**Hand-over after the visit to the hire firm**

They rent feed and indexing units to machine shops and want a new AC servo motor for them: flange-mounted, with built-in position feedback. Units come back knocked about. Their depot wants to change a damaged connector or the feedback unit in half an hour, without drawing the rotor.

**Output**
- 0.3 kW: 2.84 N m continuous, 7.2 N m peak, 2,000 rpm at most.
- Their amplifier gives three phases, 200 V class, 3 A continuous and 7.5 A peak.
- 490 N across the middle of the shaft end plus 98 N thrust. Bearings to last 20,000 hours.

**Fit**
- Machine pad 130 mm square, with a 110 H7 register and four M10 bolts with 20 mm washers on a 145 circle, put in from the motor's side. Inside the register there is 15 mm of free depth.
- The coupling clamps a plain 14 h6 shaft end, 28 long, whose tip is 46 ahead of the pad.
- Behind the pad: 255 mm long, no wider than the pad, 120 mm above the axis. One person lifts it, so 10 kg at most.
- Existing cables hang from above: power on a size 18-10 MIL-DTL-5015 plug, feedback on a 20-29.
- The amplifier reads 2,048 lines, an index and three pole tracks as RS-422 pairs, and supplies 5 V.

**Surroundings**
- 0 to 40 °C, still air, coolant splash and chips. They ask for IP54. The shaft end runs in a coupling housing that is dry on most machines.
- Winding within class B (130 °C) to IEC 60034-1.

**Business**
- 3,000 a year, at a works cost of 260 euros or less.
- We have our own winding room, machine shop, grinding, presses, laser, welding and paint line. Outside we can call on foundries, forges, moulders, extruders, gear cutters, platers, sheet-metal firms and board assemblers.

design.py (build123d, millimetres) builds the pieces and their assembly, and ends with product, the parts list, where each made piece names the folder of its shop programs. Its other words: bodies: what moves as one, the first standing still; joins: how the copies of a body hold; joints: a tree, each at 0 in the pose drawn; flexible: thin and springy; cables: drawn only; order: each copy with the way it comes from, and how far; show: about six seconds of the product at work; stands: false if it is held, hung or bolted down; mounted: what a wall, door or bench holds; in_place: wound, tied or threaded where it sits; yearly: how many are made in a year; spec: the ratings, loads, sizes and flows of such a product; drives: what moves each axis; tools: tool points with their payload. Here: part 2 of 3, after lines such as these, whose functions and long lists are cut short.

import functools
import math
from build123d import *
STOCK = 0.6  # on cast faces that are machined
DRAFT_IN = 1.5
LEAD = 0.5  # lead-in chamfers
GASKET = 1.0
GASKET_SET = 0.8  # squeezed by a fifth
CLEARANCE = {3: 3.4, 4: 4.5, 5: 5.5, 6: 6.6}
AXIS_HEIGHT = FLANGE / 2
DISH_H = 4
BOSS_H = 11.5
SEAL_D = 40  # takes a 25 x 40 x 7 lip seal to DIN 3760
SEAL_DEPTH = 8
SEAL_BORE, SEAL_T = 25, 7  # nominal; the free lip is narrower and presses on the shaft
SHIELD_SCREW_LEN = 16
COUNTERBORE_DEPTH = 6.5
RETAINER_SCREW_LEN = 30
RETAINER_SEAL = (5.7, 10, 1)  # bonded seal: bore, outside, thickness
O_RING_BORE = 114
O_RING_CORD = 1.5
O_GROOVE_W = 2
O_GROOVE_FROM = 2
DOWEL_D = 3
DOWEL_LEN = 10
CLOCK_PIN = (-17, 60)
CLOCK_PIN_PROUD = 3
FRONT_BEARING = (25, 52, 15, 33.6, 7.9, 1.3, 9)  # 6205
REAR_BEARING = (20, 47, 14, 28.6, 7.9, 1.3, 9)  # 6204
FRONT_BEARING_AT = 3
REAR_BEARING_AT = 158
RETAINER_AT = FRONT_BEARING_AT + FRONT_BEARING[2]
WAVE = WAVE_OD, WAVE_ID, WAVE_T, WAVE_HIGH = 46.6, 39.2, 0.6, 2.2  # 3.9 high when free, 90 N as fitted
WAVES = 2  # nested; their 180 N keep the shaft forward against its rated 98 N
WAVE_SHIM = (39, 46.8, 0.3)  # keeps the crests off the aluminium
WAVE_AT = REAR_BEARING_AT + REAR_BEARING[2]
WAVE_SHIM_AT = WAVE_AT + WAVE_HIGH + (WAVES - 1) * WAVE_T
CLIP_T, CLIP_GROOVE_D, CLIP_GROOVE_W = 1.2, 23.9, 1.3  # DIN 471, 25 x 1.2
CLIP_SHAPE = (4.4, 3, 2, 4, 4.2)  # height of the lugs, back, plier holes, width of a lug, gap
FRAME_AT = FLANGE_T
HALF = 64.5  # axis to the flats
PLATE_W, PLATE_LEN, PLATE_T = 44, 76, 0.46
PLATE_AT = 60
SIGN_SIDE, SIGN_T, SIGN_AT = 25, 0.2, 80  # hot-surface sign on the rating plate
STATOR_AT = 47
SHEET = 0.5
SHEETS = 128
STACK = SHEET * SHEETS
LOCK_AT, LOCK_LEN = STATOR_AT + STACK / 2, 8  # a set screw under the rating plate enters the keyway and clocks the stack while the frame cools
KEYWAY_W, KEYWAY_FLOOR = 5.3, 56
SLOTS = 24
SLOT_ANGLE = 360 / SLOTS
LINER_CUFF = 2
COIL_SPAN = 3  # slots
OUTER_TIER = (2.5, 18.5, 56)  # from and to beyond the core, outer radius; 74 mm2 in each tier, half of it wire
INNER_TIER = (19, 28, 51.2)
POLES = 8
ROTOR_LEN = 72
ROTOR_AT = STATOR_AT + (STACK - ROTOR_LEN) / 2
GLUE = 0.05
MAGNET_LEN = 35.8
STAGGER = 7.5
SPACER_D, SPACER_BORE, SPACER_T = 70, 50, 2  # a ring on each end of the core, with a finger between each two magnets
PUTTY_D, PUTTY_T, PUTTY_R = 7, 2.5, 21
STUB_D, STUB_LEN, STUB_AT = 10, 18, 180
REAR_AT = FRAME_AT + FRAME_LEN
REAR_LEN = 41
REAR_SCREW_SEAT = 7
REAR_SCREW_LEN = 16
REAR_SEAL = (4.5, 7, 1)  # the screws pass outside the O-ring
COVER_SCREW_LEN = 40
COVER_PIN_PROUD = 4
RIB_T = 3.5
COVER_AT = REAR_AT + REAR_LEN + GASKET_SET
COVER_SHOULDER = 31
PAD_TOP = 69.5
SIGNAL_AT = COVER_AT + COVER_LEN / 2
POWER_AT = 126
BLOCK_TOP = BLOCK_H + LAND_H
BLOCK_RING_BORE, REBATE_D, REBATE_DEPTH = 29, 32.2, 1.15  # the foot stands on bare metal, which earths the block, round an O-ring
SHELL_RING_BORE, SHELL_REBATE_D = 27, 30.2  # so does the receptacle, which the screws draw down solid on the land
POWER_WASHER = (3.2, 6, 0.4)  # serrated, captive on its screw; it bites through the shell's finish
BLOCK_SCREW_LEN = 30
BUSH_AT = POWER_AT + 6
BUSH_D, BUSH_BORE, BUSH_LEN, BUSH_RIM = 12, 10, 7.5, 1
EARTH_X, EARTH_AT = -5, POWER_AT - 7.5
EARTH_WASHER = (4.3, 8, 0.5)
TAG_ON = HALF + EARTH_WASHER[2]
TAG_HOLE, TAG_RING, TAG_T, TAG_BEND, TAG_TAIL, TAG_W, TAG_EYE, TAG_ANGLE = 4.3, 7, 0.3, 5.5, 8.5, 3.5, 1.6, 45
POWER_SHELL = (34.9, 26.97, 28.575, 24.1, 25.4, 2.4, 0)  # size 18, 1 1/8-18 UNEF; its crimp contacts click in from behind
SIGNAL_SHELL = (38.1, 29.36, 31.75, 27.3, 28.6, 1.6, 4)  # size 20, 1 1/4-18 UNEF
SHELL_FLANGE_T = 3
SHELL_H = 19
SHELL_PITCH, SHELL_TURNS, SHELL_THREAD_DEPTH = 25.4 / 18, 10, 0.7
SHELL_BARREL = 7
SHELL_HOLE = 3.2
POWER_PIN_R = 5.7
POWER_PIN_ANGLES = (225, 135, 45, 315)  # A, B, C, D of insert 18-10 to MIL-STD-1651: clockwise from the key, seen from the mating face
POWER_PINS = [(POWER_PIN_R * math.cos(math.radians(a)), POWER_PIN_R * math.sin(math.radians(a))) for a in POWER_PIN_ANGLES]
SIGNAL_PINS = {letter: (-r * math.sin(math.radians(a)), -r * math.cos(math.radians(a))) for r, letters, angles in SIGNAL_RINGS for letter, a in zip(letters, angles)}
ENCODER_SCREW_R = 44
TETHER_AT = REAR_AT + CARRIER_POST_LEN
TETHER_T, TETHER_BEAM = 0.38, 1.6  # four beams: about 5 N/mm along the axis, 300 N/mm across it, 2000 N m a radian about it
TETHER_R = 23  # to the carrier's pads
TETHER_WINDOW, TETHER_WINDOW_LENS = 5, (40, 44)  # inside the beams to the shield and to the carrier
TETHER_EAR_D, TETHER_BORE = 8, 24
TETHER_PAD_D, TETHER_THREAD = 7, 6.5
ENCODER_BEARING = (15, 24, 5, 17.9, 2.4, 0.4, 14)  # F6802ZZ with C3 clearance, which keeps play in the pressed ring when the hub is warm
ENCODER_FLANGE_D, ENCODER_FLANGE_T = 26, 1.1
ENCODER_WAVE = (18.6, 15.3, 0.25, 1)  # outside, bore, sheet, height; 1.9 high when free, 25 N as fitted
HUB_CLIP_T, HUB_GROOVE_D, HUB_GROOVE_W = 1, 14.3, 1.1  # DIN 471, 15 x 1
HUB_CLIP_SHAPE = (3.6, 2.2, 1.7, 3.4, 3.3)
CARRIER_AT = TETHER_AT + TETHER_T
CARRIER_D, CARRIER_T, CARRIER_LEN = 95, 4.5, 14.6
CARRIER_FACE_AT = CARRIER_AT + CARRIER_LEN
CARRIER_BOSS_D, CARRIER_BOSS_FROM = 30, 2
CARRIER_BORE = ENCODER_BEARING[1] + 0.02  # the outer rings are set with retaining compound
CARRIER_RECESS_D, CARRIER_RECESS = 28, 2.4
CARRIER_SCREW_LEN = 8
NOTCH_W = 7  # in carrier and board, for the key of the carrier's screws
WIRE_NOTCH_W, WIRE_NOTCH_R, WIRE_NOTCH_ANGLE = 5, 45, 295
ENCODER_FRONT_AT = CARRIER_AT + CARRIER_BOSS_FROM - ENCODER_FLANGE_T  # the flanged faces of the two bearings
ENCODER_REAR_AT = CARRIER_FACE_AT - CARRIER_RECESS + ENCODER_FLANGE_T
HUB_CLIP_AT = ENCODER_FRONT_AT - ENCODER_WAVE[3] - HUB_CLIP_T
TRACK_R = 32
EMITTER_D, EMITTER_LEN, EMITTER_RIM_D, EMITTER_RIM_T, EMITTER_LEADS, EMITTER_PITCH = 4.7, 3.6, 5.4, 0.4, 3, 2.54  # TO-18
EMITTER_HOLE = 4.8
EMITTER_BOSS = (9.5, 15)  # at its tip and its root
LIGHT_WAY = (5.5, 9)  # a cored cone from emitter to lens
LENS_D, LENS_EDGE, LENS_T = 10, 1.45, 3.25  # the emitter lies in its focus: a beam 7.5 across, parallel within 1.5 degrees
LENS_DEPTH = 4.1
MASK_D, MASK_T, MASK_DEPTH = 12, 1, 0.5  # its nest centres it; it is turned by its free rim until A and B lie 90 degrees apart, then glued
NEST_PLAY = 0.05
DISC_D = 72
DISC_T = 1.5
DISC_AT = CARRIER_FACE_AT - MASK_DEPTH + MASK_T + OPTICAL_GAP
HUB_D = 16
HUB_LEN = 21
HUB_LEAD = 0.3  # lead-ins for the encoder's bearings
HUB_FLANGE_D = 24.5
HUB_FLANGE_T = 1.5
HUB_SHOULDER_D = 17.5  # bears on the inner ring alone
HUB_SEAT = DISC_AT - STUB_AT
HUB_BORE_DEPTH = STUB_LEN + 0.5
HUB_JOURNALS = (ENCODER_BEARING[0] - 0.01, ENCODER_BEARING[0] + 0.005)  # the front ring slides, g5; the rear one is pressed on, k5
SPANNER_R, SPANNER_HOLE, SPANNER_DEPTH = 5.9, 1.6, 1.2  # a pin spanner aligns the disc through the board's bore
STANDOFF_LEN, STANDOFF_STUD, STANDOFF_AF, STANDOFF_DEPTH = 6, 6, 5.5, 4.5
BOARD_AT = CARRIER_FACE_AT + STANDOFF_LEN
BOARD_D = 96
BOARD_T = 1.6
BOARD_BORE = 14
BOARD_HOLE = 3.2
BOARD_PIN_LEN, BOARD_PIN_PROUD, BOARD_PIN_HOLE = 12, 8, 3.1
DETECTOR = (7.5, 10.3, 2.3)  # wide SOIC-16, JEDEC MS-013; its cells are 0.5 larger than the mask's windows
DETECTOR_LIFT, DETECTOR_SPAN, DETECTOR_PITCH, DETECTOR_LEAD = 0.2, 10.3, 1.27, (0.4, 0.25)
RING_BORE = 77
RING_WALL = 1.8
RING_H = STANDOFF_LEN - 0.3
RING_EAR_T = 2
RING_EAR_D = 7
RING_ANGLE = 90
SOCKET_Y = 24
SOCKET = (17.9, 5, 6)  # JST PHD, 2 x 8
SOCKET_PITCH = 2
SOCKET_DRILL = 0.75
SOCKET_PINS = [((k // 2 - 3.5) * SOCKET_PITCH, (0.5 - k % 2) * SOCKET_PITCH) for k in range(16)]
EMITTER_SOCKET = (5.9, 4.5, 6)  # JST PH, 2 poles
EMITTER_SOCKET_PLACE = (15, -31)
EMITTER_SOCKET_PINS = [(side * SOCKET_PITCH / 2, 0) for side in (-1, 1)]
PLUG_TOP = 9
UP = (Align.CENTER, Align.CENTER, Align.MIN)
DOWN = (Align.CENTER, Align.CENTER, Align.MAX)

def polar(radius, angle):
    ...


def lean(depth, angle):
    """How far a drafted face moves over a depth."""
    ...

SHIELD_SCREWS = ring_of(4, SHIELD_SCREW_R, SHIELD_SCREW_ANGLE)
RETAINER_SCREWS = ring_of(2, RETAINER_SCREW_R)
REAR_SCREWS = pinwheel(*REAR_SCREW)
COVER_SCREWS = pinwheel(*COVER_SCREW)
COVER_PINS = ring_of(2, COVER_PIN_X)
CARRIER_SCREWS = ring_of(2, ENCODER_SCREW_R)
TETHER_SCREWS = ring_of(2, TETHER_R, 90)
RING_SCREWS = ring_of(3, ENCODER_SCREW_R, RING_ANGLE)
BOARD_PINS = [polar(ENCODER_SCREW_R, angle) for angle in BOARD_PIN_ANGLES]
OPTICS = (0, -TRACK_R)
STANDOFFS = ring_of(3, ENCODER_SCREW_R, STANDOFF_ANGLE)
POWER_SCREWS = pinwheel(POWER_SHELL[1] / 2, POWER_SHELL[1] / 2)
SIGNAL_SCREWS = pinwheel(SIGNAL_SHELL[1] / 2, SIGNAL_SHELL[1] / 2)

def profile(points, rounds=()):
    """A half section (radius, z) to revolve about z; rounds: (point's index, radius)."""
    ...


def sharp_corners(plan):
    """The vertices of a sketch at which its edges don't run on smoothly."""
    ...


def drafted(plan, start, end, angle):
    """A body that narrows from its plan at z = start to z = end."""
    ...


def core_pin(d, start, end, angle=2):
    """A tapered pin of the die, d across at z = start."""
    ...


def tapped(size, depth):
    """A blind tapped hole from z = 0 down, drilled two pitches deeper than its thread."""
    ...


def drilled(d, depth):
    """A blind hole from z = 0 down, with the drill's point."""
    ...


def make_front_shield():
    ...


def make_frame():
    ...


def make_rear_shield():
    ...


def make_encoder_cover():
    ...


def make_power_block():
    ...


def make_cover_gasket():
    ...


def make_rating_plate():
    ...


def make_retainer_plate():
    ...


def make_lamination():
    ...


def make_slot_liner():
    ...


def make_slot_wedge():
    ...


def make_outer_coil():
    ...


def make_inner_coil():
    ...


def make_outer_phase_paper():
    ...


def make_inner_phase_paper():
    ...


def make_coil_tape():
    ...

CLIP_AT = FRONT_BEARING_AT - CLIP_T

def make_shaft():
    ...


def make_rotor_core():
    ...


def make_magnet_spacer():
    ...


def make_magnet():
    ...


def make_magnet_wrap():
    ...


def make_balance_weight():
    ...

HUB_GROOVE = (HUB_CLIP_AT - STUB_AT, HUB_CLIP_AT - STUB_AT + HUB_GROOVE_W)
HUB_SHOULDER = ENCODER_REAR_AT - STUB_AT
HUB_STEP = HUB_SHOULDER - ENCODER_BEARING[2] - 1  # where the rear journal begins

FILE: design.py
def make_encoder_hub():
    (front, rear), bore, flange = (d / 2 for d in HUB_JOURNALS), STUB_D / 2, HUB_SEAT - HUB_FLANGE_T
    section = [
        (front - HUB_LEAD, 0), (front, HUB_LEAD), (front, HUB_GROOVE[0]), (HUB_GROOVE_D / 2, HUB_GROOVE[0]), (HUB_GROOVE_D / 2, HUB_GROOVE[1]), (front, HUB_GROOVE[1]),
        (front, HUB_STEP), (rear, HUB_STEP), (rear, HUB_SHOULDER), (HUB_SHOULDER_D / 2, HUB_SHOULDER), (HUB_SHOULDER_D / 2, flange), (HUB_FLANGE_D / 2, flange),
        (HUB_FLANGE_D / 2, HUB_SEAT), (HUB_D / 2, HUB_SEAT), (HUB_D / 2, HUB_LEN - LEAD), (HUB_D / 2 - LEAD, HUB_LEN),
        (CLEARANCE[4] / 2, HUB_LEN), (CLEARANCE[4] / 2, HUB_BORE_DEPTH), (bore, HUB_BORE_DEPTH), (bore, LEAD), (bore + LEAD, 0),
    ]
    with BuildPart() as hub:
        revolve(profile(section), Axis.Z)
        with Locations((0, 0, HUB_LEN)), PolarLocations(SPANNER_R, 2):
            add(drilled(SPANNER_HOLE, SPANNER_DEPTH), mode=Mode.SUBTRACT)
    return hub.part


def make_encoder_disc():
    with BuildPart() as disc:
        with BuildSketch():
            Circle(DISC_D / 2)
            Circle(HUB_D / 2 + 2 * GLUE, mode=Mode.SUBTRACT)  # centred while it turns, then glued
        extrude(amount=DISC_T)
    return disc.part


def notched_disc(d):
    """The outline of carrier and board, open to the rim at the carrier's screws and the emitter's wires."""
    with BuildSketch() as plan:
        Circle(d / 2)
        for count, radius, angle, width in ((len(CARRIER_SCREWS), ENCODER_SCREW_R, 0, NOTCH_W), (1, WIRE_NOTCH_R, WIRE_NOTCH_ANGLE, WIRE_NOTCH_W)):
            with PolarLocations(radius + width, count, angle):
                SlotCenterToCenter(2 * width, width, mode=Mode.SUBTRACT)
        fillet(sharp_corners(plan), 1)
    return plan.sketch


@functools.cache
def carrier_casting():
    top, plate, floor = CARRIER_LEN + STOCK, CARRIER_LEN - CARRIER_T, CARRIER_LEN - CARRIER_RECESS + STOCK
    bore, recess, boss = CARRIER_BORE / 2 - STOCK / 2, CARRIER_RECESS_D / 2 - STOCK, CARRIER_BOSS_FROM - STOCK
    grow = 2 * lean(plate, DRAFT_IN)
    with BuildSketch() as rib:
        with Locations((0, (TETHER_R - TRACK_R) / 2)):
            Rectangle(RIB_T + grow, TETHER_R + TRACK_R)
    with BuildPart() as casting:
        add(drafted(notched_disc(CARRIER_D), top, plate, 3))
        add(core_pin(CARRIER_BOSS_D + grow, plate, boss, DRAFT_IN))
        add(drafted(rib.sketch, plate, CARRIER_BOSS_FROM + 1, DRAFT_IN))
        with Locations(*TETHER_SCREWS):
            add(core_pin(TETHER_PAD_D + grow, plate, -STOCK, DRAFT_IN))
        with Locations((*OPTICS, -STOCK)):
            Cone(EMITTER_BOSS[0] / 2, EMITTER_BOSS[1] / 2, plate + STOCK, align=UP)
        fillet(casting.faces().filter_by(Plane.XY).sort_by(Axis.Z)[-2].inner_wires()[0].edges(), 1)
        with Locations((*OPTICS, EMITTER_LEN)):
            Cone(LIGHT_WAY[0] / 2, LIGHT_WAY[1] / 2, top - EMITTER_LEN, align=UP, mode=Mode.SUBTRACT)
        revolve(profile([(0, boss), (bore - lean(floor - boss, 3), boss), (bore, floor), (recess - 0.2, floor), (recess, top), (0, top)], [(3, 0.8)]), Axis.Z, mode=Mode.SUBTRACT)
    return casting.part


CARRIER_RELIEF = CARRIER_BOSS_D / 2 + 2.5  # the boss is faced this far out, between the pads


def make_encoder_carrier():
    far, bore, recess, floor = CARRIER_D, CARRIER_BORE / 2, CARRIER_RECESS_D / 2, CARRIER_LEN - CARRIER_RECESS
    turned = [
        (0, -1), (far, -1), (far, 0), (CARRIER_RELIEF, 0), (CARRIER_RELIEF, CARRIER_BOSS_FROM), (bore + HUB_LEAD, CARRIER_BOSS_FROM), (bore, CARRIER_BOSS_FROM + HUB_LEAD),
        (bore, floor - HUB_LEAD), (bore + HUB_LEAD, floor), (recess, floor), (recess, CARRIER_LEN), (far, CARRIER_LEN), (far, CARRIER_LEN + 1), (0, CARRIER_LEN + 1),
    ]
    with BuildPart() as carrier:
        add(carrier_casting())
        revolve(profile(turned), Axis.Z, mode=Mode.SUBTRACT)
        for places, d in ((STANDOFFS + RING_SCREWS, 3), (BOARD_PINS, DOWEL_D), ([OPTICS], EMITTER_HOLE)):
            with Locations(*places):
                Hole(d / 2)
        with Locations((*OPTICS, CARRIER_LEN)):
            Cylinder((MASK_D + NEST_PLAY) / 2, MASK_DEPTH, align=DOWN, mode=Mode.SUBTRACT)
            Cylinder((LENS_D + NEST_PLAY) / 2, LENS_DEPTH, align=DOWN, mode=Mode.SUBTRACT)
        with Locations(*[Pos(x, y) * Rot(180, 0, 0) for x, y in TETHER_SCREWS]):
            add(tapped(3, TETHER_THREAD), mode=Mode.SUBTRACT)
    return carrier.part


def make_encoder_tether():
    inset = (TETHER_BEAM + TETHER_WINDOW) / 2
    with BuildPart() as tether:
        with BuildSketch() as plan:
            Rectangle(2 * ENCODER_SCREW_R + TETHER_BEAM, 2 * TETHER_R + TETHER_BEAM)
            for radius, angle, length in zip((ENCODER_SCREW_R, TETHER_R), (0, 90), TETHER_WINDOW_LENS):
                with PolarLocations(radius - inset, 2, angle):
                    Rectangle(TETHER_WINDOW, length, mode=Mode.SUBTRACT)
            with Locations(*CARRIER_SCREWS, *TETHER_SCREWS):
                Circle(TETHER_EAR_D / 2)
            fillet(sharp_corners(plan), 1)
            with Locations(*CARRIER_SCREWS, *TETHER_SCREWS):
                Circle(CLEARANCE[3] / 2, mode=Mode.SUBTRACT)
            Circle(TETHER_BORE / 2, mode=Mode.SUBTRACT)
        extrude(amount=TETHER_T)
    return tether.part


def make_dust_ring():
    inner, outer, slope = RING_BORE / 2, RING_BORE / 2 + RING_WALL, lean(RING_H, 1)
    with BuildPart() as ring:
        revolve(profile([(inner, 0), (outer, 0), (outer - slope, RING_H), (inner + slope, RING_H)]), Axis.Z)
        with BuildSketch():
            with PolarLocations(ENCODER_SCREW_R - RING_EAR_D / 2, 3, RING_ANGLE):
                SlotCenterToCenter(RING_EAR_D, RING_EAR_D)
            Circle(inner + RING_WALL / 2, mode=Mode.SUBTRACT)
            with Locations(*RING_SCREWS):
                Circle(CLEARANCE[3] / 2, mode=Mode.SUBTRACT)
        extrude(amount=RING_EAR_T)
    return ring.part


def make_encoder_board():
    with BuildPart() as board:
        with BuildSketch():
            add(notched_disc(BOARD_D))
            for places, d in (([(0, 0)], BOARD_BORE), (STANDOFFS, BOARD_HOLE), (BOARD_PINS, BOARD_PIN_HOLE)):
                with Locations(*places):
                    Circle(d / 2, mode=Mode.SUBTRACT)
            for place, pins in (((0, SOCKET_Y), SOCKET_PINS), (EMITTER_SOCKET_PLACE, EMITTER_SOCKET_PINS)):
                with Locations(place), Locations(*pins):
                    Circle(SOCKET_DRILL / 2, mode=Mode.SUBTRACT)
        extrude(amount=BOARD_T)
    return board.part


def make_emitter():
    with BuildPart() as emitter:
        Cylinder(EMITTER_D / 2, EMITTER_LEN, align=UP)
        Cylinder(EMITTER_RIM_D / 2, EMITTER_RIM_T, align=DOWN)
        with GridLocations(EMITTER_PITCH, 0, 2, 1):
            Box(0.45, 0.45, EMITTER_LEADS, align=DOWN)
    return emitter.part


def make_lens():
    with BuildPart() as lens:
        with BuildSketch(Plane.XZ):
            with BuildLine():
                TangentArc((0, LENS_T), (LENS_D / 2, LENS_EDGE), tangent=(1, 0))
                Polyline((LENS_D / 2, LENS_EDGE), (LENS_D / 2, 0), (0, 0), (0, LENS_T))
            make_face()
        revolve(axis=Axis.Z)
    return lens.part


def make_detector():
    (width, length, height), (lead, sheet) = DETECTOR, DETECTOR_LEAD
    root, tip, knee, high = width / 2, DETECTOR_SPAN / 2, width / 2 + 0.3, DETECTOR_LIFT + height / 2
    wing = [(root, high), (knee + sheet, high), (knee + sheet, sheet), (tip, sheet), (tip, 0), (knee, 0), (knee, high - sheet), (root, high - sheet)]
    with BuildPart() as leg:
        extrude(profile(wing), amount=lead / 2, both=True)
    with BuildPart() as detector:
        with Locations((0, 0, DETECTOR_LIFT)):
            Box(width, length, height, align=UP)
        with PolarLocations(0, 2), GridLocations(0, DETECTOR_PITCH, 1, 8):
            add(leg.part)
    return detector.part


def make_mask():
    with BuildPart() as mask:
        Cylinder(MASK_D / 2, MASK_T, align=UP)
    return mask.part


def plug_plan(size, play):
    """A plug's body with the rib that keys it."""
    with BuildSketch() as plan:
        Rectangle(size[0] - 1.2 + play, size[1] - 1.2 + play)
        with Locations((0, size[1] / 2)):
            Rectangle(min(4, size[0] / 3) + play, 2 + play)
    return plan.sketch


def header(size, pins):
    with BuildPart() as socket:
        Box(*size, align=UP)
        extrude(Pos(0, 0, 1.5) * plug_plan(size, 0.1), amount=size[2], mode=Mode.SUBTRACT)
        with Locations(*[(x, y, -BOARD_T - 1) for x, y in pins]):
            Box(0.5, 0.5, 8, align=UP)
    return socket.part


def housing(size, pins):
    with BuildPart() as plug:
        extrude(Pos(0, 0, 1.5) * plug_plan(size, 0), amount=PLUG_TOP - 1.5)
        with Locations((0, 0, PLUG_TOP)):
            Box(*size[:2], 1.5, align=DOWN)  # finger grip
        with Locations(*pins):
            Box(0.5, 0.5, 6, align=UP, mode=Mode.SUBTRACT)
    return plug.part


def make_harness_socket():
    return header(SOCKET, SOCKET_PINS)


def make_harness_plug():
    return housing(SOCKET, SOCKET_PINS)


def make_emitter_socket():
    return header(EMITTER_SOCKET, EMITTER_SOCKET_PINS)


def make_emitter_plug():
    return housing(EMITTER_SOCKET, EMITTER_SOCKET_PINS)


# ---------------------------------------------------------------- bought parts


def receptacle(shell, pins):
    flange, spacing, thread, bore, barrel, contact, cups = shell
    top, insert = SHELL_FLANGE_T + SHELL_H, SHELL_FLANGE_T + 4
    with BuildPart() as body:
        with BuildSketch():
            RectangleRounded(flange, flange, (flange - spacing) / 2)
            with GridLocations(spacing, spacing, 2, 2):
                Circle(SHELL_HOLE / 2, mode=Mode.SUBTRACT)
        extrude(amount=SHELL_FLANGE_T)
        Cylinder(thread / 2, top, align=UP)
        chamfer(body.edges().group_by(Axis.Z)[-1], 0.8)
        root, half = thread / 2 - SHELL_THREAD_DEPTH, 0.45 * SHELL_PITCH
        for k in range(SHELL_TURNS):  # the coupling thread as rings
            z = top - (k + 1.2) * SHELL_PITCH
            revolve(profile([(root, z), (thread / 2 + 0.2, z - half), (thread / 2 + 0.2, z + half)]), Axis.Z, mode=Mode.SUBTRACT)
        Cylinder(barrel / 2, SHELL_BARREL, align=DOWN)
        with Locations((0, 0, insert)):
            Cylinder(bore / 2, top, align=UP, mode=Mode.SUBTRACT)
        with Locations((0, -bore / 2, insert)):
            Box(3, 2.4, top - insert - 1, align=UP)  # polarising key
        with Locations(*[(x, y, -SHELL_BARREL - cups) for x, y in pins]):
            Cylinder(contact / 2, SHELL_BARREL + cups + top - 4, align=UP)  # pins
    return body.part


def make_power_receptacle():
    return receptacle(POWER_SHELL, POWER_PINS)


def make_encoder_receptacle():
    return receptacle(SIGNAL_SHELL, SIGNAL_PINS.values())


def make_signal_gasket():
    flange, spacing, _, _, barrel, *_ = SIGNAL_SHELL
    with BuildPart() as gasket:
        with BuildSketch():
            RectangleRounded(flange, flange, (flange - spacing) / 2)
            Circle(barrel / 2 + 0.5, mode=Mode.SUBTRACT)
            with GridLocations(spacing, spacing, 2, 2):
                Circle(CLEARANCE[3] / 2, mode=Mode.SUBTRACT)
        extrude(amount=GASKET)
    return gasket.part


def make_lead_bush():
    with BuildPart() as bush:
        Cylinder(BUSH_D / 2 + BUSH_RIM, BUSH_RIM, align=UP)
        Cylinder(BUSH_D / 2 - GLUE, BUSH_LEN, align=DOWN)
        chamfer(bush.edges().group_by(Axis.Z)[0], 0.3)
        Hole(BUSH_BORE / 2)
    return bush.part


def make_earth_tag():
    with BuildPart() as tag:
        with BuildSketch():
            Circle(TAG_RING / 2)
            Rectangle(TAG_BEND, TAG_W, align=(Align.MIN, Align.CENTER))
            Circle(TAG_HOLE / 2, mode=Mode.SUBTRACT)
        extrude(amount=TAG_T)
        with BuildSketch(Plane(Pos(TAG_BEND, 0, 0) * Rot(0, -TAG_ANGLE, 0))):
            Rectangle(TAG_TAIL - TAG_W / 2, TAG_W, align=(Align.MIN, Align.CENTER))
            with Locations((TAG_TAIL - TAG_W / 2, 0)):
                Circle(TAG_W / 2)
                Circle(TAG_EYE / 2, mode=Mode.SUBTRACT)
        extrude(amount=TAG_T)
    return tag.part


def inner_ring(bearing):
    bore, _, width, land, ball, race, _ = bearing
    with BuildPart() as ring:
        Cylinder(land / 2, width, align=UP)
        Hole(bore / 2)
        with Locations((0, 0, width / 2)):
            Torus(land / 2 + ball / 2 - race, ball / 2 + 0.05, mode=Mode.SUBTRACT)
    return ring.part


def outer_ring(bearing):  # with its balls and seals
    _, outside, width, land, ball, race, balls = bearing
    with BuildPart() as ring:
        Cylinder(outside / 2, width, align=UP)
        chamfer(ring.edges().filter_by(GeomType.CIRCLE), 0.3)
        Hole(land / 2 + min(0.3, race / 2))
        with Locations(*[Pos(0, 0, width / 2) * Rot(0, 0, 20 + k * 360 / balls) * Pos(land / 2 + ball / 2 - race, 0, 0) for k in range(balls)]):
            Sphere(ball / 2)
    return ring.part


def make_front_inner_ring():
    return inner_ring(FRONT_BEARING)


def make_front_outer_ring():
    return outer_ring(FRONT_BEARING)


def make_rear_inner_ring():
    return inner_ring(REAR_BEARING)


def make_rear_outer_ring():
    return outer_ring(REAR_BEARING)


def make_encoder_inner_ring():
    return inner_ring(ENCODER_BEARING)


def make_encoder_outer_ring():
    with BuildPart() as ring:
        add(outer_ring(ENCODER_BEARING))
        add(flat_ring(ENCODER_BEARING[1] - 1, ENCODER_FLANGE_D, ENCODER_FLANGE_T))
        Cylinder(ENCODER_BEARING[1] / 2 - 1.3, 0.3, align=UP, mode=Mode.SUBTRACT)  # the shield lies below the rings' faces
    return ring.part


def wave_spring(outside, bore, sheet, high):
    def edge(radius):
        turns, wave = [math.radians(10 * k) for k in range(36)], (high - sheet) / 2
        return Edge.make_spline([(radius * math.cos(a), radius * math.sin(a), wave + wave * math.cos(3 * a)) for a in turns], periodic=True)

    with BuildPart() as spring:
        extrude(Face.make_surface_from_curves(edge(bore / 2), edge(outside / 2)), amount=sheet, dir=(0, 0, 1))
    return spring.part


def make_wave_washer():
    return wave_spring(*WAVE)


def make_encoder_wave_washer():
    return wave_spring(*ENCODER_WAVE)


def circlip(groove, thickness, lug, back, hole, wide, gap):
    inner, across = groove / 2, (gap + wide) / 2
    with BuildPart() as clip:
        with BuildSketch() as flat:
            with Locations((0, 0.2 * back)):
                Circle(inner + 0.8 * back)
            with Locations((-across, -0.6 * inner), (across, -0.6 * inner)):
                Rectangle(wide, inner + lug, align=(Align.CENTER, Align.MAX))
            Circle(inner + lug, mode=Mode.INTERSECT)
            Circle(inner, mode=Mode.SUBTRACT)
            Rectangle(gap, inner + 2 * lug, align=(Align.CENTER, Align.MAX), mode=Mode.SUBTRACT)
            fillet(flat.vertices(), 0.15 * back)
            down = math.sqrt((inner + lug - hole) ** 2 - across**2)
            with Locations((-across, -down), (across, -down)):
                Circle(hole / 2, mode=Mode.SUBTRACT)
        extrude(amount=thickness)
    return clip.part


def make_circlip():
    return circlip(CLIP_GROOVE_D, CLIP_T, *CLIP_SHAPE)


def make_hub_circlip():
    return circlip(HUB_GROOVE_D, HUB_CLIP_T, *HUB_CLIP_SHAPE)


def round_seal(bore):
    with BuildPart() as ring:
        Torus((bore + O_RING_CORD) / 2, O_RING_CORD / 2)
    return ring.part


def make_o_ring():
    return round_seal(O_RING_BORE)


def make_block_ring():
    return round_seal(BLOCK_RING_BORE)


def make_shell_ring():
    return round_seal(SHELL_RING_BORE)


def parallel_pin(length):  # ISO 2338
    with BuildPart() as pin:
        Cylinder(DOWEL_D / 2, length, align=UP)
        chamfer(pin.edges().filter_by(GeomType.CIRCLE), 0.3)
    return pin.part


def make_dowel():
    return parallel_pin(DOWEL_LEN)


def make_board_dowel():
    return parallel_pin(BOARD_PIN_LEN)


def make_standoff():
    with BuildPart() as standoff:
        with BuildSketch():
            RegularPolygon(STANDOFF_AF / 2, 6, major_radius=False, rotation=30)
        extrude(amount=STANDOFF_LEN)
        Cylinder(3 / 2, STANDOFF_STUD, align=DOWN)
        chamfer(standoff.edges().group_by(Axis.Z)[0], 0.3)
        with Locations((0, 0, STANDOFF_LEN)):
            Cylinder(3 / 2, STANDOFF_DEPTH, align=DOWN, mode=Mode.SUBTRACT)
    return standoff.part


def flat_ring(bore, outside, thickness):
    with BuildPart() as ring:
        Cylinder(outside / 2, thickness, align=UP)
        Hole(bore / 2)
    return ring.part


def make_retainer_seal():  # steel ring and rubber lip as one, tightened
    return flat_ring(*RETAINER_SEAL)


def make_rear_seal():  # steel ring and rubber lip as one, tightened
    return flat_ring(*REAR_SEAL)


def make_shaft_seal():  # its lip points forward, against the splash
    outside, lip = SEAL_D / 2, SEAL_BORE / 2
    with BuildPart() as seal:
        revolve(profile([
            (outside, 0), (outside, SEAL_T), (lip + 1.5, SEAL_T), (lip, 4), (lip, 2),
            (lip + 0.8, 2), (lip + 0.8, 3.7), (lip + 1.7, 5.5), (outside - 1.5, 5.5), (outside - 1.5, 0),
        ]), Axis.Z)
    return seal.part


def make_warning_sign():
    with BuildPart() as sign:
        with BuildSketch() as plan:
            RegularPolygon(SIGN_SIDE / math.sqrt(3), 3, rotation=90)
            fillet(plan.vertices(), 1.5)
        extrude(amount=SIGN_T)
    return sign.part


def make_wave_shim():
    return flat_ring(*WAVE_SHIM)


def serrated_washer(bore, outside, thickness):  # DIN 6798 A, pressed flat
    with BuildPart() as washer:
        add(flat_ring(bore, outside, thickness))
        with PolarLocations(outside / 2, 11):
            Box(outside / 4, outside / 20, 2, mode=Mode.SUBTRACT)
    return washer.part


def make_earth_washer():
    return serrated_washer(*EARTH_WASHER)


def make_power_washer():
    return serrated_washer(*POWER_WASHER)


def cap_screw(size, length):  # ISO 4762
    head, key = {3: (5.5, 2.5), 4: (7, 3), 5: (8.5, 4), 6: (10, 5)}[size]
    with BuildPart() as screw:
        Cylinder(head / 2, size, align=UP)
        Cylinder(size / 2, length, align=DOWN)
        chamfer(screw.edges().group_by(Axis.Z)[-1], 0.1 * size)
        chamfer(screw.edges().group_by(Axis.Z)[0], 0.12 * size)
        with BuildSketch(Plane.XY.offset(size)):
            RegularPolygon(key / 2, 6, major_radius=False)
        extrude(amount=-0.55 * size, mode=Mode.SUBTRACT)
    return screw.part


def pan_screw(size, length):  # ISO 7045
    head, high = {3: (5.6, 2.4), 4: (8, 3.1)}[size]
    with BuildPart() as screw:
        Cylinder(head / 2, high, align=UP)
        fillet(screw.edges().group_by(Axis.Z)[-1], 0.55 * high)
        Cylinder(size / 2, length, align=DOWN)
        chamfer(screw.edges().group_by(Axis.Z)[0], 0.12 * size)
        with BuildSketch(Plane.XY.offset(high)):
            Rectangle(size, 0.22 * size)
            Rectangle(0.22 * size, size)
        extrude(amount=-0.6 * high, mode=Mode.SUBTRACT)
    return screw.part


def make_stator_screw():  # ISO 4026
    with BuildPart() as screw:
        Cylinder(5 / 2, LOCK_LEN, align=DOWN)
        chamfer(screw.edges().group_by(Axis.Z)[0], 0.6)
        with BuildSketch():
            RegularPolygon(2.5 / 2, 6, major_radius=False)
        extrude(amount=-2.4, mode=Mode.SUBTRACT)
    return screw.part


def make_shield_screw():
    return cap_screw(6, SHIELD_SCREW_LEN)


def make_retainer_screw():
    return cap_screw(5, RETAINER_SCREW_LEN)


def make_rear_screw():
    return cap_screw(4, REAR_SCREW_LEN)


def make_cover_screw():
    return cap_screw(4, COVER_SCREW_LEN)


def make_hub_screw():
    return cap_screw(4, 10)


def make_carrier_screw():
    return cap_screw(3, CARRIER_SCREW_LEN)


def make_tether_screw():
    return pan_screw(3, 6)


def make_board_screw():
    return pan_screw(3, 5)


def make_ring_screw():
    return pan_screw(3, 6)


def make_power_screw():
    return pan_screw(3, BLOCK_SCREW_LEN)


def make_signal_screw():
    return pan_screw(3, 8)


def make_earth_screw():
    return pan_screw(4, 6)


# ---------------------------------------------------------------- assembly

MOTOR = Location(Plane(origin=(0, 0, AXIS_HEIGHT), x_dir=(-1, 0, 0), z_dir=(0, 1, 0)))
FORWARD = Rot(180, 0, 0)
POWER_ON = HALF + BLOCK_TOP
SIGNAL_ON = PAD_TOP + GASKET_SET
SUNK = (GASKET + GASKET_SET) / 2  # a gasket's underside lies this far below the piece that it carries
O_RING_FROM = O_GROOVE_FROM + O_GROOVE_W / 2
COILS = SLOTS // 4  # in each tier
OUTER_COIL_ANGLES = [(4 * k + COIL_SPAN / 2) * SLOT_ANGLE for k in range(COILS)]
INNER_COIL_ANGLES = [angle + 2 * SLOT_ANGLE for angle in OUTER_COIL_ANGLES]
STATOR_END = STATOR_AT + STACK
STATOR_ENDS = ((STATOR_AT, FORWARD), (STATOR_END, Pos()))
BOARD_TOP = BOARD_AT + BOARD_T


def at(station, x=0, y=0, turn=0):
    """A place on or beside the axis."""
    return MOTOR * Pos(x, y, station) * Rot(0, 0, turn)


def above(height, station, x=0, y=0):
    """An upright place on top of the motor."""
    return Pos(x, station + y, AXIS_HEIGHT + height)


def point(station, x=0, y=0):
    return [-x, station, AXIS_HEIGHT + y]


if __name__ == "__main__":
    lamination, liner, wedge, outer_coil, inner_coil = make_lamination(), make_slot_liner(), make_slot_wedge(), make_outer_coil(), make_inner_coil()
    magnet, weight, o_ring, dowel, standoff = make_magnet(), make_balance_weight(), make_o_ring(), make_dowel(), make_standoff()
    tape, wave_washer, retainer_seal, rear_seal, ring_screw = make_coil_tape(), make_wave_washer(), make_retainer_seal(), make_rear_seal(), make_ring_screw()
    shield_screw, retainer_screw, rear_screw, cover_screw = make_shield_screw(), make_retainer_screw(), make_rear_screw(), make_cover_screw()
    carrier_screw, board_screw, power_screw, signal_screw = make_carrier_screw(), make_board_screw(), make_power_screw(), make_signal_screw()
    outer_paper, inner_paper, spacer, power_washer = make_outer_phase_paper(), make_inner_phase_paper(), make_magnet_spacer(), make_power_washer()
    encoder_inner, encoder_outer, board_dowel, tether_screw = make_encoder_inner_ring(), make_encoder_outer_ring(), make_board_dowel(), make_tether_screw()
    assembly = Compound(children=[
        at(FRAME_AT) * make_frame(),  # Frame-1
        at(0) * make_front_shield(),  # Front shield-1
        at(REAR_AT) * make_rear_shield(),  # Rear shield-1
        at(COVER_AT) * make_encoder_cover(),  # Encoder cover-1
        at(COVER_AT - SUNK) * make_cover_gasket(),  # Cover gasket-1
        above(HALF, PLATE_AT) * make_rating_plate(),  # Rating plate-1
        above(HALF + PLATE_T, SIGN_AT) * make_warning_sign(),  # Warning sign-1
        *[at(z) * o_ring for z in (FRAME_AT + O_RING_FROM, REAR_AT - O_RING_FROM)],  # O-ring
        *[at(z, *CLOCK_PIN) * dowel for z in (FRAME_AT - CLOCK_PIN_PROUD, REAR_AT + CLOCK_PIN_PROUD - DOWEL_LEN)],  # Dowel
        *[at(REAR_AT + REAR_LEN + COVER_PIN_PROUD - DOWEL_LEN, *p) * dowel for p in COVER_PINS],  # Dowel
        *[at(COUNTERBORE_DEPTH, *p) * FORWARD * shield_screw for p in SHIELD_SCREWS],  # Shield screw
        *[at(REAR_AT + REAR_SCREW_SEAT, *p) * rear_seal for p in REAR_SCREWS],  # Rear seal
        *[at(REAR_AT + REAR_SCREW_SEAT + REAR_SEAL[2], *p) * rear_screw for p in REAR_SCREWS],  # Rear screw
        *[at(COVER_AT + COVER_SHOULDER, *p) * cover_screw for p in COVER_SCREWS],  # Cover screw
        *[at(STATOR_AT + k * SHEET) * lamination for k in range(SHEETS)],  # Lamination
        *[at(STATOR_AT - LINER_CUFF, turn=k * SLOT_ANGLE) * liner for k in range(SLOTS)],  # Slot liner
        *[at(STATOR_AT - LINER_CUFF, turn=k * SLOT_ANGLE) * wedge for k in range(SLOTS)],  # Slot wedge
        *[at(STATOR_AT, turn=angle) * outer_coil for angle in OUTER_COIL_ANGLES],  # Outer coil
        *[at(STATOR_AT, turn=angle) * inner_coil for angle in INNER_COIL_ANGLES],  # Inner coil
        *[at(z, turn=angle) * way * outer_paper for z, way in STATOR_ENDS for angle in OUTER_COIL_ANGLES],  # Outer phase paper
        *[at(z, turn=angle) * way * inner_paper for z, way in STATOR_ENDS for angle in INNER_COIL_ANGLES],  # Inner phase paper
        *[at(z, turn=SLOT_ANGLE / 2) * way * tape for z, way in STATOR_ENDS],  # Coil tape
        above(KEYWAY_FLOOR + LOCK_LEN, LOCK_AT) * make_stator_screw(),  # Stator screw-1
        at(0) * make_shaft(),  # Shaft-1
        at(ROTOR_AT) * make_rotor_core(),  # Rotor core-1
        *[at(ROTOR_AT + row * (ROTOR_LEN - MAGNET_LEN), turn=k * 360 / POLES + row * STAGGER) * magnet for row in (0, 1) for k in range(POLES)],  # Magnet
        at(ROTOR_AT - SPACER_T) * spacer,  # Magnet spacer-1
        at(ROTOR_AT + ROTOR_LEN + SPACER_T, turn=STAGGER) * FORWARD * spacer,  # Magnet spacer-2
        at(ROTOR_AT) * make_magnet_wrap(),  # Magnet wrap-1
        at(ROTOR_AT, y=PUTTY_R) * FORWARD * weight,  # Balance weight-1
        at(ROTOR_AT + ROTOR_LEN, y=-PUTTY_R) * weight,  # Balance weight-2
        at(FRONT_BEARING_AT) * make_front_inner_ring(),  # Front inner ring-1
        at(FRONT_BEARING_AT) * make_front_outer_ring(),  # Front outer ring-1
        at(REAR_BEARING_AT) * make_rear_inner_ring(),  # Rear inner ring-1
        at(REAR_BEARING_AT) * make_rear_outer_ring(),  # Rear outer ring-1
        at(CLIP_AT) * make_circlip(),  # Circlip-1
        *[at(WAVE_AT + k * WAVE_T) * wave_washer for k in range(WAVES)],  # Wave washer
        at(WAVE_SHIM_AT) * make_wave_shim(),  # Wave shim-1
        at(RETAINER_AT) * make_retainer_plate(),  # Retainer plate-1
        at(SEAL_DEPTH - BOSS_H - SEAL_T) * make_shaft_seal(),  # Shaft seal-1
        *[at(-DISH_H - RETAINER_SEAL[2], *p) * retainer_seal for p in RETAINER_SCREWS],  # Retainer seal
        *[at(-DISH_H - RETAINER_SEAL[2], *p) * FORWARD * retainer_screw for p in RETAINER_SCREWS],  # Retainer screw
        above(HALF + REBATE_DEPTH / 2, POWER_AT) * make_block_ring(),  # Block ring-1

        above(HALF, POWER_AT) * make_power_block(),  # Power block-1
        above(POWER_ON - REBATE_DEPTH / 2, POWER_AT) * make_shell_ring(),  # Shell ring-1
        above(POWER_ON, POWER_AT) * make_power_receptacle(),  # Power receptacle-1
        *[above(POWER_ON + SHELL_FLANGE_T, POWER_AT, *p) * power_washer for p in POWER_SCREWS],  # Power washer
        *[above(POWER_ON + SHELL_FLANGE_T + POWER_WASHER[2], POWER_AT, *p) * power_screw for p in POWER_SCREWS],  # Power screw
        above(HALF, BUSH_AT) * make_lead_bush(),  # Lead bush-1
        above(HALF, EARTH_AT, EARTH_X) * make_earth_washer(),  # Earth washer-1
        above(TAG_ON, EARTH_AT, EARTH_X) * make_earth_tag(),  # Earth tag-1
        above(TAG_ON + TAG_T, EARTH_AT, EARTH_X) * make_earth_screw(),  # Earth screw-1
        above(SIGNAL_ON - SUNK, SIGNAL_AT) * make_signal_gasket(),  # Signal gasket-1
        above(SIGNAL_ON, SIGNAL_AT) * make_encoder_receptacle(),  # Encoder receptacle-1
        *[above(SIGNAL_ON + SHELL_FLANGE_T, SIGNAL_AT, *p) * signal_screw for p in SIGNAL_SCREWS],  # Signal screw
        at(TETHER_AT) * make_encoder_tether(),  # Encoder tether-1
        *[at(TETHER_AT, *p) * FORWARD * tether_screw for p in TETHER_SCREWS],  # Tether screw
        *[at(CARRIER_AT, *p) * carrier_screw for p in CARRIER_SCREWS],  # Carrier screw
        at(CARRIER_AT) * make_encoder_carrier(),  # Encoder carrier-1
        at(CARRIER_AT, *OPTICS) * make_emitter(),  # Emitter-1
        at(CARRIER_FACE_AT - LENS_DEPTH, *OPTICS) * make_lens(),  # Lens-1
        at(CARRIER_FACE_AT - MASK_DEPTH, *OPTICS) * make_mask(),  # Mask-1
        *[at(CARRIER_FACE_AT, *p) * standoff for p in STANDOFFS],  # Standoff
        *[at(CARRIER_FACE_AT + BOARD_PIN_PROUD - BOARD_PIN_LEN, *p) * board_dowel for p in BOARD_PINS],  # Board dowel
        at(CARRIER_FACE_AT) * make_dust_ring(),  # Dust ring-1
        *[at(CARRIER_FACE_AT + RING_EAR_T, *p) * ring_screw for p in RING_SCREWS],  # Ring screw
        *[place * encoder_inner for place in (at(ENCODER_FRONT_AT), at(ENCODER_REAR_AT) * FORWARD)],  # Encoder inner ring
        *[place * encoder_outer for place in (at(ENCODER_FRONT_AT), at(ENCODER_REAR_AT) * FORWARD)],  # Encoder outer ring
        at(HUB_CLIP_AT + HUB_CLIP_T) * make_encoder_wave_washer(),  # Encoder wave washer-1
        at(HUB_CLIP_AT) * make_hub_circlip(),  # Hub circlip-1
        at(STUB_AT) * make_encoder_hub(),  # Encoder hub-1
        at(DISC_AT) * make_encoder_disc(),  # Encoder disc-1
        at(STUB_AT + HUB_LEN) * make_hub_screw(),  # Hub screw-1
        at(BOARD_AT) * make_encoder_board(),  # Encoder board-1
        at(BOARD_AT, *OPTICS) * FORWARD * make_detector(),  # Detector-1
        at(BOARD_TOP, y=SOCKET_Y) * make_harness_socket(),  # Harness socket-1
        at(BOARD_TOP, y=SOCKET_Y) * make_harness_plug(),  # Harness plug-1
        at(BOARD_TOP, *EMITTER_SOCKET_PLACE) * make_emitter_socket(),  # Emitter socket-1
        at(BOARD_TOP, *EMITTER_SOCKET_PLACE) * make_emitter_plug(),  # Emitter plug-1
        *[at(BOARD_TOP, *p) * board_screw for p in STANDOFFS],  # Board screw
    ])


def copies(name, count, first=1):
    return [f"{name}-{k}" for k in range(first, first + count)]


def put(names, way, travel):
    return {"put": [names] if isinstance(names, str) else names, "from": way, "travel": travel}


def wire(d, colour, *stops):
    """A lead on the housing through (point, direction) pairs."""
    return {"d": d, "finish": f"{colour} plastic", "through": [["housing", list(place), list(Vector(way).normalized())] for place, way in stops]}


FRONT, REAR, TOP, BELOW = [0, -1, 0], [0, 1, 0], [0, 0, 1], [0, 0, -1]


def on_arc(station, radius, angle, way):
    """A point on a circle about the axis, heading along it."""
    x, y = polar(1, angle + 90 * way)
    return point(station, *polar(radius, angle)), [-x, 0, y]


def coil_end(number, side):
    """Where a wire leaves the rear end turn of a coil; coils count round the stator, outer and inner by turns."""
    _, end, outer = INNER_TIER if number % 2 else OUTER_TIER
    angle = OUTER_COIL_ANGLES[0] + number * 2 * SLOT_ANGLE + side * 12
    return STATOR_END + end, outer - (4.4 if number % 2 else 2.5), angle


def coil_link(first, second, side):
    """A sleeved wire from one coil to another, laced down behind the end turns."""
    (z0, r0, a0), (z1, r1, a1) = coil_end(first, 1), coil_end(second, side)
    station, radius = STATOR_END + INNER_TIER[1] + 5 + 1.3 * (first % 3), INNER_TIER[2] - 2
    arc = [on_arc(station, radius, a0 + (a1 - a0) * share, 1) for share in ((0.25, 0.5, 0.75) if side < 0 else (0.5,))]
    rise, fall = ([(point(z, *polar(r, a)), way) for z in sorted({z, STATOR_END + INNER_TIER[1]})] for z, r, a, way in ((z0, r0, a0, REAR), (z1, r1, a1, FRONT)))
    return wire(1.2, "yellow", *rise, *arc, *reversed(fall))


def contact(shell, height, station, pin):
    """The rear end of a receptacle's pin."""
    return [pin[0], station + pin[1], AXIS_HEIGHT + height - SHELL_BARREL - shell[-1]], TOP


def in_bush(x, y):
    return [x, BUSH_AT + y, AXIS_HEIGHT + HALF - 4], TOP


LEAD_D = 1.5  # 18 AWG, thin-walled ETFE, 600 V
SPARE_R, SPARE_H, SPARE_RISE, SPARE_LAST = 11.5, 9.8, 1.7, 110  # spare length in the block: radius, height, rise a quarter turn, last sweep


def spare_turn(pin, sweep):
    """A lead coils up to its pin, so that its crimped contact clicks in while the receptacle is held 30 mm off."""
    def place(radius, angle, height):
        x, y = polar(radius, angle)
        return [x, POWER_AT + y, AXIS_HEIGHT + HALF + height]
    end, slope = POWER_PIN_ANGLES[pin], SPARE_RISE / (SPARE_R * math.pi / 2)
    turn = [(place(SPARE_R, end + SPARE_LAST + back, SPARE_H - SPARE_RISE * back / 90), [*polar(1, end + SPARE_LAST + back - 90), slope]) for back in (sweep, sweep / 2, 0)]
    return [*turn, (place(POWER_PIN_R + 2.3, end + 43, SPARE_H), [*polar(1, end - 90), 0]), contact(POWER_SHELL, POWER_ON, POWER_AT, POWER_PINS[pin])]


def service_loop(x, row):
    """A wire of the harness doubles back in the cover, so that the plug goes in while the cover is held 60 mm off."""
    top, bend, middle, low = BOARD_TOP + PLUG_TOP, 5.5, 13, -4
    level, radius = top + bend + row, middle - x
    return [
        (point(top, x, SOCKET_Y + row), REAR), (point(level, x, SOCKET_Y - bend), BELOW), (point(level, x, low), BELOW),
        (point(level, middle, low - radius), [-1, 0, 0]), (point(level, middle + radius, low), TOP), (point(level, middle + radius, SOCKET_Y - bend), TOP),
    ]


def harness_wire(pole, pin, bow):
    """From the plug through the loop to its contact; on the way up it bows past the other wires and the board's rim."""
    loop, end = service_loop(*pole), contact(SIGNAL_SHELL, SIGNAL_ON, SIGNAL_AT, pin)
    low, high = Vector(loop[-1][0]), Vector(end[0])
    rise = high - low
    return [*loop, (low + rise / 2 + Vector(bow), (1.5 * rise.X, 1.5 * rise.Y, rise.Z)), end]


def emitter_wire(side):
    """From a leg of the emitter through the notches of carrier and board to its plug."""
    (x, y), top, bend = polar(WIRE_NOTCH_R, WIRE_NOTCH_ANGLE), BOARD_TOP + PLUG_TOP, 5
    leg, notch, pin = (side * EMITTER_PITCH / 2, -TRACK_R), (x + 0.7 * side, y + 0.3 * side), (EMITTER_SOCKET_PLACE[0] + side * SOCKET_PITCH / 2, EMITTER_SOCKET_PLACE[1])

    def u_turn(station, out, a, b):
        return point(station + out, (a[0] + b[0]) / 2, (a[1] + b[1]) / 2), [a[0] - b[0], 0, b[1] - a[1]]

    start = CARRIER_AT - EMITTER_LEADS
    return [(point(start, *leg), FRONT), u_turn(start, side - 2 * bend, leg, notch), (point(start, *notch), REAR), (point(top, *notch), REAR), u_turn(top, bend, notch, pin), (point(top, *pin), FRONT)]


def phase_lead(angle, way, *in_block):
    """From an inner coil round the outside of its tier to the bush."""
    station, radius = STATOR_END + INNER_TIER[1] - 3.5, OUTER_TIER[2] - 1.3
    return [(point(station, *polar(INNER_TIER[2], angle)), outward(angle + 40 * way)), on_arc(station, radius, angle + 9 * way, way), on_arc(station, radius, 90 - 8 * way, way), *in_block]


def outward(angle):
    x, y = polar(1, angle)
    return [-x, 0, y]


TAG_EYE_AT = polar(TAG_TAIL - TAG_W / 2, TAG_ANGLE)
SIGNAL_COLOURS = ("red", "black", "blue", "white", "green", "white", "yellow", "white", "orange", "white", "brown", "white", "grey", "white", "green")
WIRED_PINS = [SIGNAL_PINS[letter] for letter in "HGABCDEFKLMNPRJ"]  # for poles 1 to 15 of the plug
WIRE_BOWS = ((0, 2), (-2, 2), (-2, 5), (0, 1), (-2, 1), (0, 0), (0, 1), (0, 0), (-2, 3), (0, 0), (0, 5), (2, -2), (0, 0), (-2, 0), (0, 0))  # sideways, rearward

# Supply, all from the amplifier, which also holds the fuses, the overload protection and the emergency stop:
#   200 V, three phases, 3 A rated and 7.5 A peak: power receptacle A, B, C (23 A contacts), 18 AWG leads, four coils in series each, star point;
#     in that order of phases the shaft turns anticlockwise, seen from its end
#   earth: power receptacle D, 18 AWG lead, tag on a screw of its own in the frame; shields, block and the receptacle's shell are
#     screwed down solid on bare metal, the shell under serrated washers
#   5 V, 0.3 A: encoder receptacle H (+5 V) and G (0 V), 24 AWG harness, keyed plug, board; the board feeds the detector, and the emitter through a keyed plug
#     (20 mA, regulated on the detector's monitor cell up to 40 mA)
#   A, B, Z and the pole tracks U, V, W: push-pull cells of the detector, comparators with hysteresis and line drivers (neither is on the board yet), six pairs of the same harness,
#     true and inverse on the contacts A B, C D, E F and K L, M N, P R; S and T are free
#   frame ground for the cable's screen: contact J, pole 15, a plated hole of the board, standoff, carrier, tether, rear shield; 0 V stays apart from it
CABLES = [
    wire(LEAD_D, "red", *phase_lead(57, 1, in_bush(-1.8, 1.6), *spare_turn(0, 80))),
    wire(LEAD_D, "white", *phase_lead(122, -1, in_bush(1.4, 2.8), *spare_turn(1, 120))),
    wire(LEAD_D, "black", (point(STATOR_END + OUTER_TIER[1], 0, OUTER_TIER[2] - 2.5), REAR), in_bush(-0.8, 3.8), *spare_turn(2, 165)),
    wire(LEAD_D, "green", ([EARTH_X + TAG_BEND + TAG_EYE_AT[0], EARTH_AT, AXIS_HEIGHT + TAG_ON + TAG_EYE_AT[1]], [-0.7, -0.5, 0.7]), *spare_turn(3, 120)),
    *[coil_link(k, k + 3, -1) for k in range(1, 10)],
    *[coil_link(k, k + 1, 1) for k in (10, 11)],  # star point
    *[wire(1.1, colour, *harness_wire(pole, pin, bow)) for colour, pole, pin, bow in zip(SIGNAL_COLOURS, SOCKET_PINS, WIRED_PINS, WIRE_BOWS)],
    *[wire(1, colour, *emitter_wire(side)) for colour, side in (("red", -1), ("black", 1))],
]

PAINT = "#3b3e49 paint"
LAMINATIONS, LINERS, WEDGES, MAGNETS = copies("Lamination", SHEETS), copies("Slot liner", SLOTS), copies("Slot wedge", SLOTS), copies("Magnet", 2 * POLES)
OUTER_COILS, INNER_COILS = copies("Outer coil", COILS), copies("Inner coil", COILS)
OUTER_PAPERS, INNER_PAPERS = copies("Outer phase paper", 2 * COILS), copies("Inner phase paper", 2 * COILS)
OUTER_WEDGES, INNER_WEDGES = ([WEDGES[(4 * k + first + side) % SLOTS] for k in range(COILS) for side in (0, COIL_SPAN)] for first in (0, 2))
# Only the wire is bought: the maker winds each coil on a former and draws it into the slots
WINDING_WIRE = {"bought": "enamelled copper winding wire 0.75 mm, class F, 200 V, 72 turns", "material": "copper", "finish": "copper"}
PHASE_PAPER = {"bought": "aramid insulating paper tape, class F, 0.25", "material": "aramid paper", "finish": "#e9dfb8 plastic", "grams": 0.6}
ENCODER_RINGS = {"bought": "flanged ball bearing F6802ZZ C3, 15 x 24 x 5, flange 26 x 1.1", "material": "bearing steel", "finish": "bright steel"}


def made(name, material, finish, **more):
    return {name: {"folder": name.lower().replace(" ", "_"), "material": material, "finish": finish, **more}}


def screw(name, standard, finish="blackened steel"):
    return {name: {"bought": standard, "finish": finish}}


product = {
    "name": "AC servo motor, 0.3 kW, 130 flange",
    "yearly": 3000,
    "pieces": {
        **made("Frame", "aluminium 6063-T6", PAINT),
        **made("Front shield", "aluminium A380", "aluminium"),
        **made("Rear shield", "aluminium A380", PAINT),
        **made("Encoder cover", "aluminium A380", PAINT),
        **made("Power block", "aluminium A380", PAINT),
        **made("Cover gasket", "rubber NBR", "black rubber"),
        **made("Rating plate", "aluminium 1050-H14", "aluminium"),  # laser-marked with the ratings and "Not for upright feed units unless the slide has its own brake that holds it without power"
        **made("Retainer plate", "mild steel S235", "zinc steel"),
        **made("Lamination", "electrical steel M400-50A", "grey steel"),
        **made("Slot liner", "PET", "white plastic"),
        **made("Slot wedge", "PET", "#d9cfa8 plastic"),
        **made("Shaft", "steel C45", "bright steel"),
        **made("Rotor core", "steel C45", "steel"),
        **made("Magnet spacer", "PBT-GF30", "black plastic"),
        **made("Encoder hub", "stainless steel 303", "stainless steel"),
        **made("Encoder carrier", "aluminium A380", "aluminium"),
        **made("Encoder tether", "stainless spring steel 301", "stainless steel"),
        **made("Dust ring", "PBT-GF30", "black plastic"),
        **made("Encoder board", "FR4", "green"),
        "Outer coil": {**WINDING_WIRE, "grams": 73},
        "Inner coil": {**WINDING_WIRE, "grams": 86},
        "Outer phase paper": PHASE_PAPER,
        "Inner phase paper": PHASE_PAPER,
        "Coil tape": {"bought": "glass lacing tape, class F, 0.25 x 2", "material": "glass fibre", "finish": "#e8e2cf plastic", "grams": 2.7},
        "Magnet": {"bought": "ferrite arc magnet Y30H-2, R36.5 x R30 x 35.8, 36 degrees", "material": "ferrite", "finish": "#303033 ceramic", "grams": 23.4},
        "Magnet wrap": {"bought": "glass banding tape with epoxy resin, 0.2 x 20", "material": "glass fibre epoxy", "finish": "#c9b458 plastic", "grams": 12},
        "Balance weight": {"bought": "epoxy balancing putty", "material": "epoxy resin", "finish": "#2f6fb0 plastic", "grams": 0.2},
        "Front inner ring": {"bought": "BEARING 6205"},
        "Front outer ring": {"bought": "BEARING 6205"},
        "Rear inner ring": {"bought": "BEARING 6204"},
        "Rear outer ring": {"bought": "BEARING 6204"},  # both bearings are of the sealed kind, 2RS
        "Circlip": {"bought": "shaft circlip DIN 471 25 x 1.2, groove 23.9 x 1.3", "material": "spring steel", "finish": "blackened spring steel", "grams": 1.8},
        "Wave washer": {"bought": "wave spring washer for bearing 6204, 46.6 x 39.2 x 0.6, 90 N", "material": "spring steel", "finish": "bright steel", "grams": 2.3, "flexible": True},
        "Wave shim": {"bought": "bearing shim ring 39 x 46.8 x 0.3, steel", "material": "steel", "finish": "steel", "grams": 1.2},
        "Encoder inner ring": {**ENCODER_RINGS, "grams": 2.6},
        "Encoder outer ring": {**ENCODER_RINGS, "grams": 5.2},
        "Encoder wave washer": {"bought": "wave spring washer for bearing 626, 18.6 x 15.3 x 0.25, 25 N", "material": "spring steel", "finish": "bright steel", "grams": 0.17, "flexible": True},
        "Hub circlip": {"bought": "shaft circlip DIN 471 15 x 1, groove 14.3 x 1.1", "material": "spring steel", "finish": "blackened spring steel", "grams": 0.7},
        "Warning sign": {"bought": "warning sign ISO 7010 W017, hot surface, triangle 25 mm, laminated polyester foil 0.2, rated to 120 C", "material": "PET", "finish": "yellow plastic", "grams": 0.1},
        "Shaft seal": {"bought": "rotary shaft seal 25 x 40 x 7, PTFE lip for dry running, stainless steel case", "material": "stainless steel", "finish": "stainless steel", "grams": 14},
        "Retainer seal": {"bought": "bonded seal M5, 5.7 x 10 x 1, nitrile", "material": "steel", "finish": "blackened steel", "grams": 0.3},
        "Rear seal": {"bought": "bonded seal M4, 4.5 x 7 x 1, nitrile", "material": "steel", "finish": "zinc steel", "grams": 0.15},
        "Earth washer": {"bought": "serrated lock washer DIN 6798 A 4.3, 4.3 x 8 x 0.5", "material": "spring steel", "finish": "zinc steel", "grams": 0.13},
        "Power washer": {"bought": "serrated lock washer DIN 6798 A 3.2, 3.2 x 6 x 0.4", "material": "spring steel", "finish": "zinc steel", "grams": 0.06},
        "O-ring": {"bought": "ORING 114x1.5"},
        "Block ring": {"bought": "ORING 29x1.5"},
        "Shell ring": {"bought": "ORING 27x1.5"},
        "Dowel": {"bought": "ISO2338 3x10"},
        "Board dowel": {"bought": "ISO2338 3x12"},
        "Power receptacle": {"bought": "box receptacle MS3102 18-10P with crimp contacts, 4 pins, 500 V, 23 A", "material": "aluminium", "finish": "#2a2b2c paint", "grams": 30},
        "Encoder receptacle": {"bought": "box receptacle MS3102A20-29P, 17 pins, 500 V, 13 A", "material": "aluminium", "finish": "#48523f paint", "grams": 38},
        "Signal gasket": {"bought": "receptacle flange gasket, shell size 20, 1 mm", "material": "rubber NBR", "finish": "black rubber", "grams": 0.9},
        "Lead bush": {"bought": "insulating cable bush for a 12 mm hole, bore 10, 7.5 long", "material": "PBT", "finish": "white plastic", "grams": 0.4},
        "Earth tag": {"bought": "solder tag M4, tail bent up 45 deg", "material": "brass, tinned", "finish": "tinned", "grams": 0.15},
        "Encoder disc": {"bought": "encoder code disc 72 x 16 x 1.5, chrome on glass, 2048 lines, index and three pole tracks", "material": "glass", "finish": "chrome", "grams": 14.5},
        "Mask": {"bought": "encoder reticle 12 x 1, chrome on glass, push-pull windows for six tracks", "material": "glass", "finish": "chrome", "grams": 0.3},
        "Lens": {"bought": "singlet lens 10 mm, plano-convex, f 10 mm, glass", "material": "glass", "finish": "clear", "grams": 0.6},
        "Detector": {"bought": "photodiode array with amplifiers, 6 push-pull pairs and a monitor cell, clear wide SOIC-16, 5 V, rated to 125 C", "material": "epoxy", "finish": "black plastic", "grams": 0.4},
        "Emitter": {"bought": "infrared point-source LED, 850 nm, TO-18 with a flat window, both leads insulated from the can, 50 mA, rated to 125 C", "material": "steel", "finish": "gold", "grams": 0.3},
        "Emitter socket": {"bought": "keyed board header JST B2B-PH-K-S, 2 poles, 2 A", "material": "PA6", "finish": "white plastic", "grams": 0.1},
        "Emitter plug": {"bought": "keyed plug JST PHR-2, 2 poles, 2 A", "material": "PA6", "finish": "white plastic", "grams": 0.1},
        "Harness socket": {"bought": "keyed board header JST B16B-PHDSS, 2 x 8, 3 A", "material": "PA6", "finish": "white plastic", "grams": 0.7},
        "Harness plug": {"bought": "keyed plug JST PHDR-16VS, 2 x 8, 3 A", "material": "PA6", "finish": "#e08a2e plastic", "grams": 0.8},
        "Standoff": {"bought": "male-female hexagon standoff M3 x 6 + 6, 5.5 across flats, brass", "material": "brass", "finish": "brass", "grams": 1.4, "threads": [
            {"male": True, "d": 3, "pitch": 0.5, "from": [0, 0, -0.75], "to": [0, 0, -STANDOFF_STUD]},
            {"male": False, "d": 3, "pitch": 0.5, "from": [0, 0, STANDOFF_LEN], "to": [0, 0, STANDOFF_LEN - STANDOFF_DEPTH]}]},
        **screw("Shield screw", f"ISO4762 M6x{SHIELD_SCREW_LEN}"),
        **screw("Retainer screw", f"ISO4762 M5x{RETAINER_SCREW_LEN}"),
        **screw("Stator screw", f"ISO4026 M5x{LOCK_LEN}"),
        **screw("Rear screw", f"ISO4762 M4x{REAR_SCREW_LEN}"),
        **screw("Cover screw", f"ISO4762 M4x{COVER_SCREW_LEN}"),
        **screw("Hub screw", "ISO4762 M4x10"),
        **screw("Carrier screw", f"ISO4762 M3x{CARRIER_SCREW_LEN}"),
        **screw("Tether screw", "ISO7045 M3x6", "zinc steel"),
        **screw("Board screw", "ISO7045 M3x5", "zinc steel"),
        **screw("Ring screw", "ISO7045 M3x6", "zinc steel"),
        **screw("Power screw", f"ISO7045 M3x{BLOCK_SCREW_LEN}"),
        **screw("Signal screw", "ISO7045 M3x8"),
        **screw("Earth screw", "ISO7045 M4x6", "zinc steel"),
    },
    "bodies": {
        "housing": ["Frame-1"],
        "rotor": [
            "Shaft-1", "Rotor core-1", *MAGNETS, *copies("Magnet spacer", 2), "Magnet wrap-1", *copies("Balance weight", 2), "Front inner ring-1", "Rear inner ring-1", "Circlip-1",
            "Encoder hub-1", "Encoder disc-1", *copies("Encoder inner ring", 2), "Encoder wave washer-1", "Hub circlip-1", "Hub screw-1",
        ],
    },
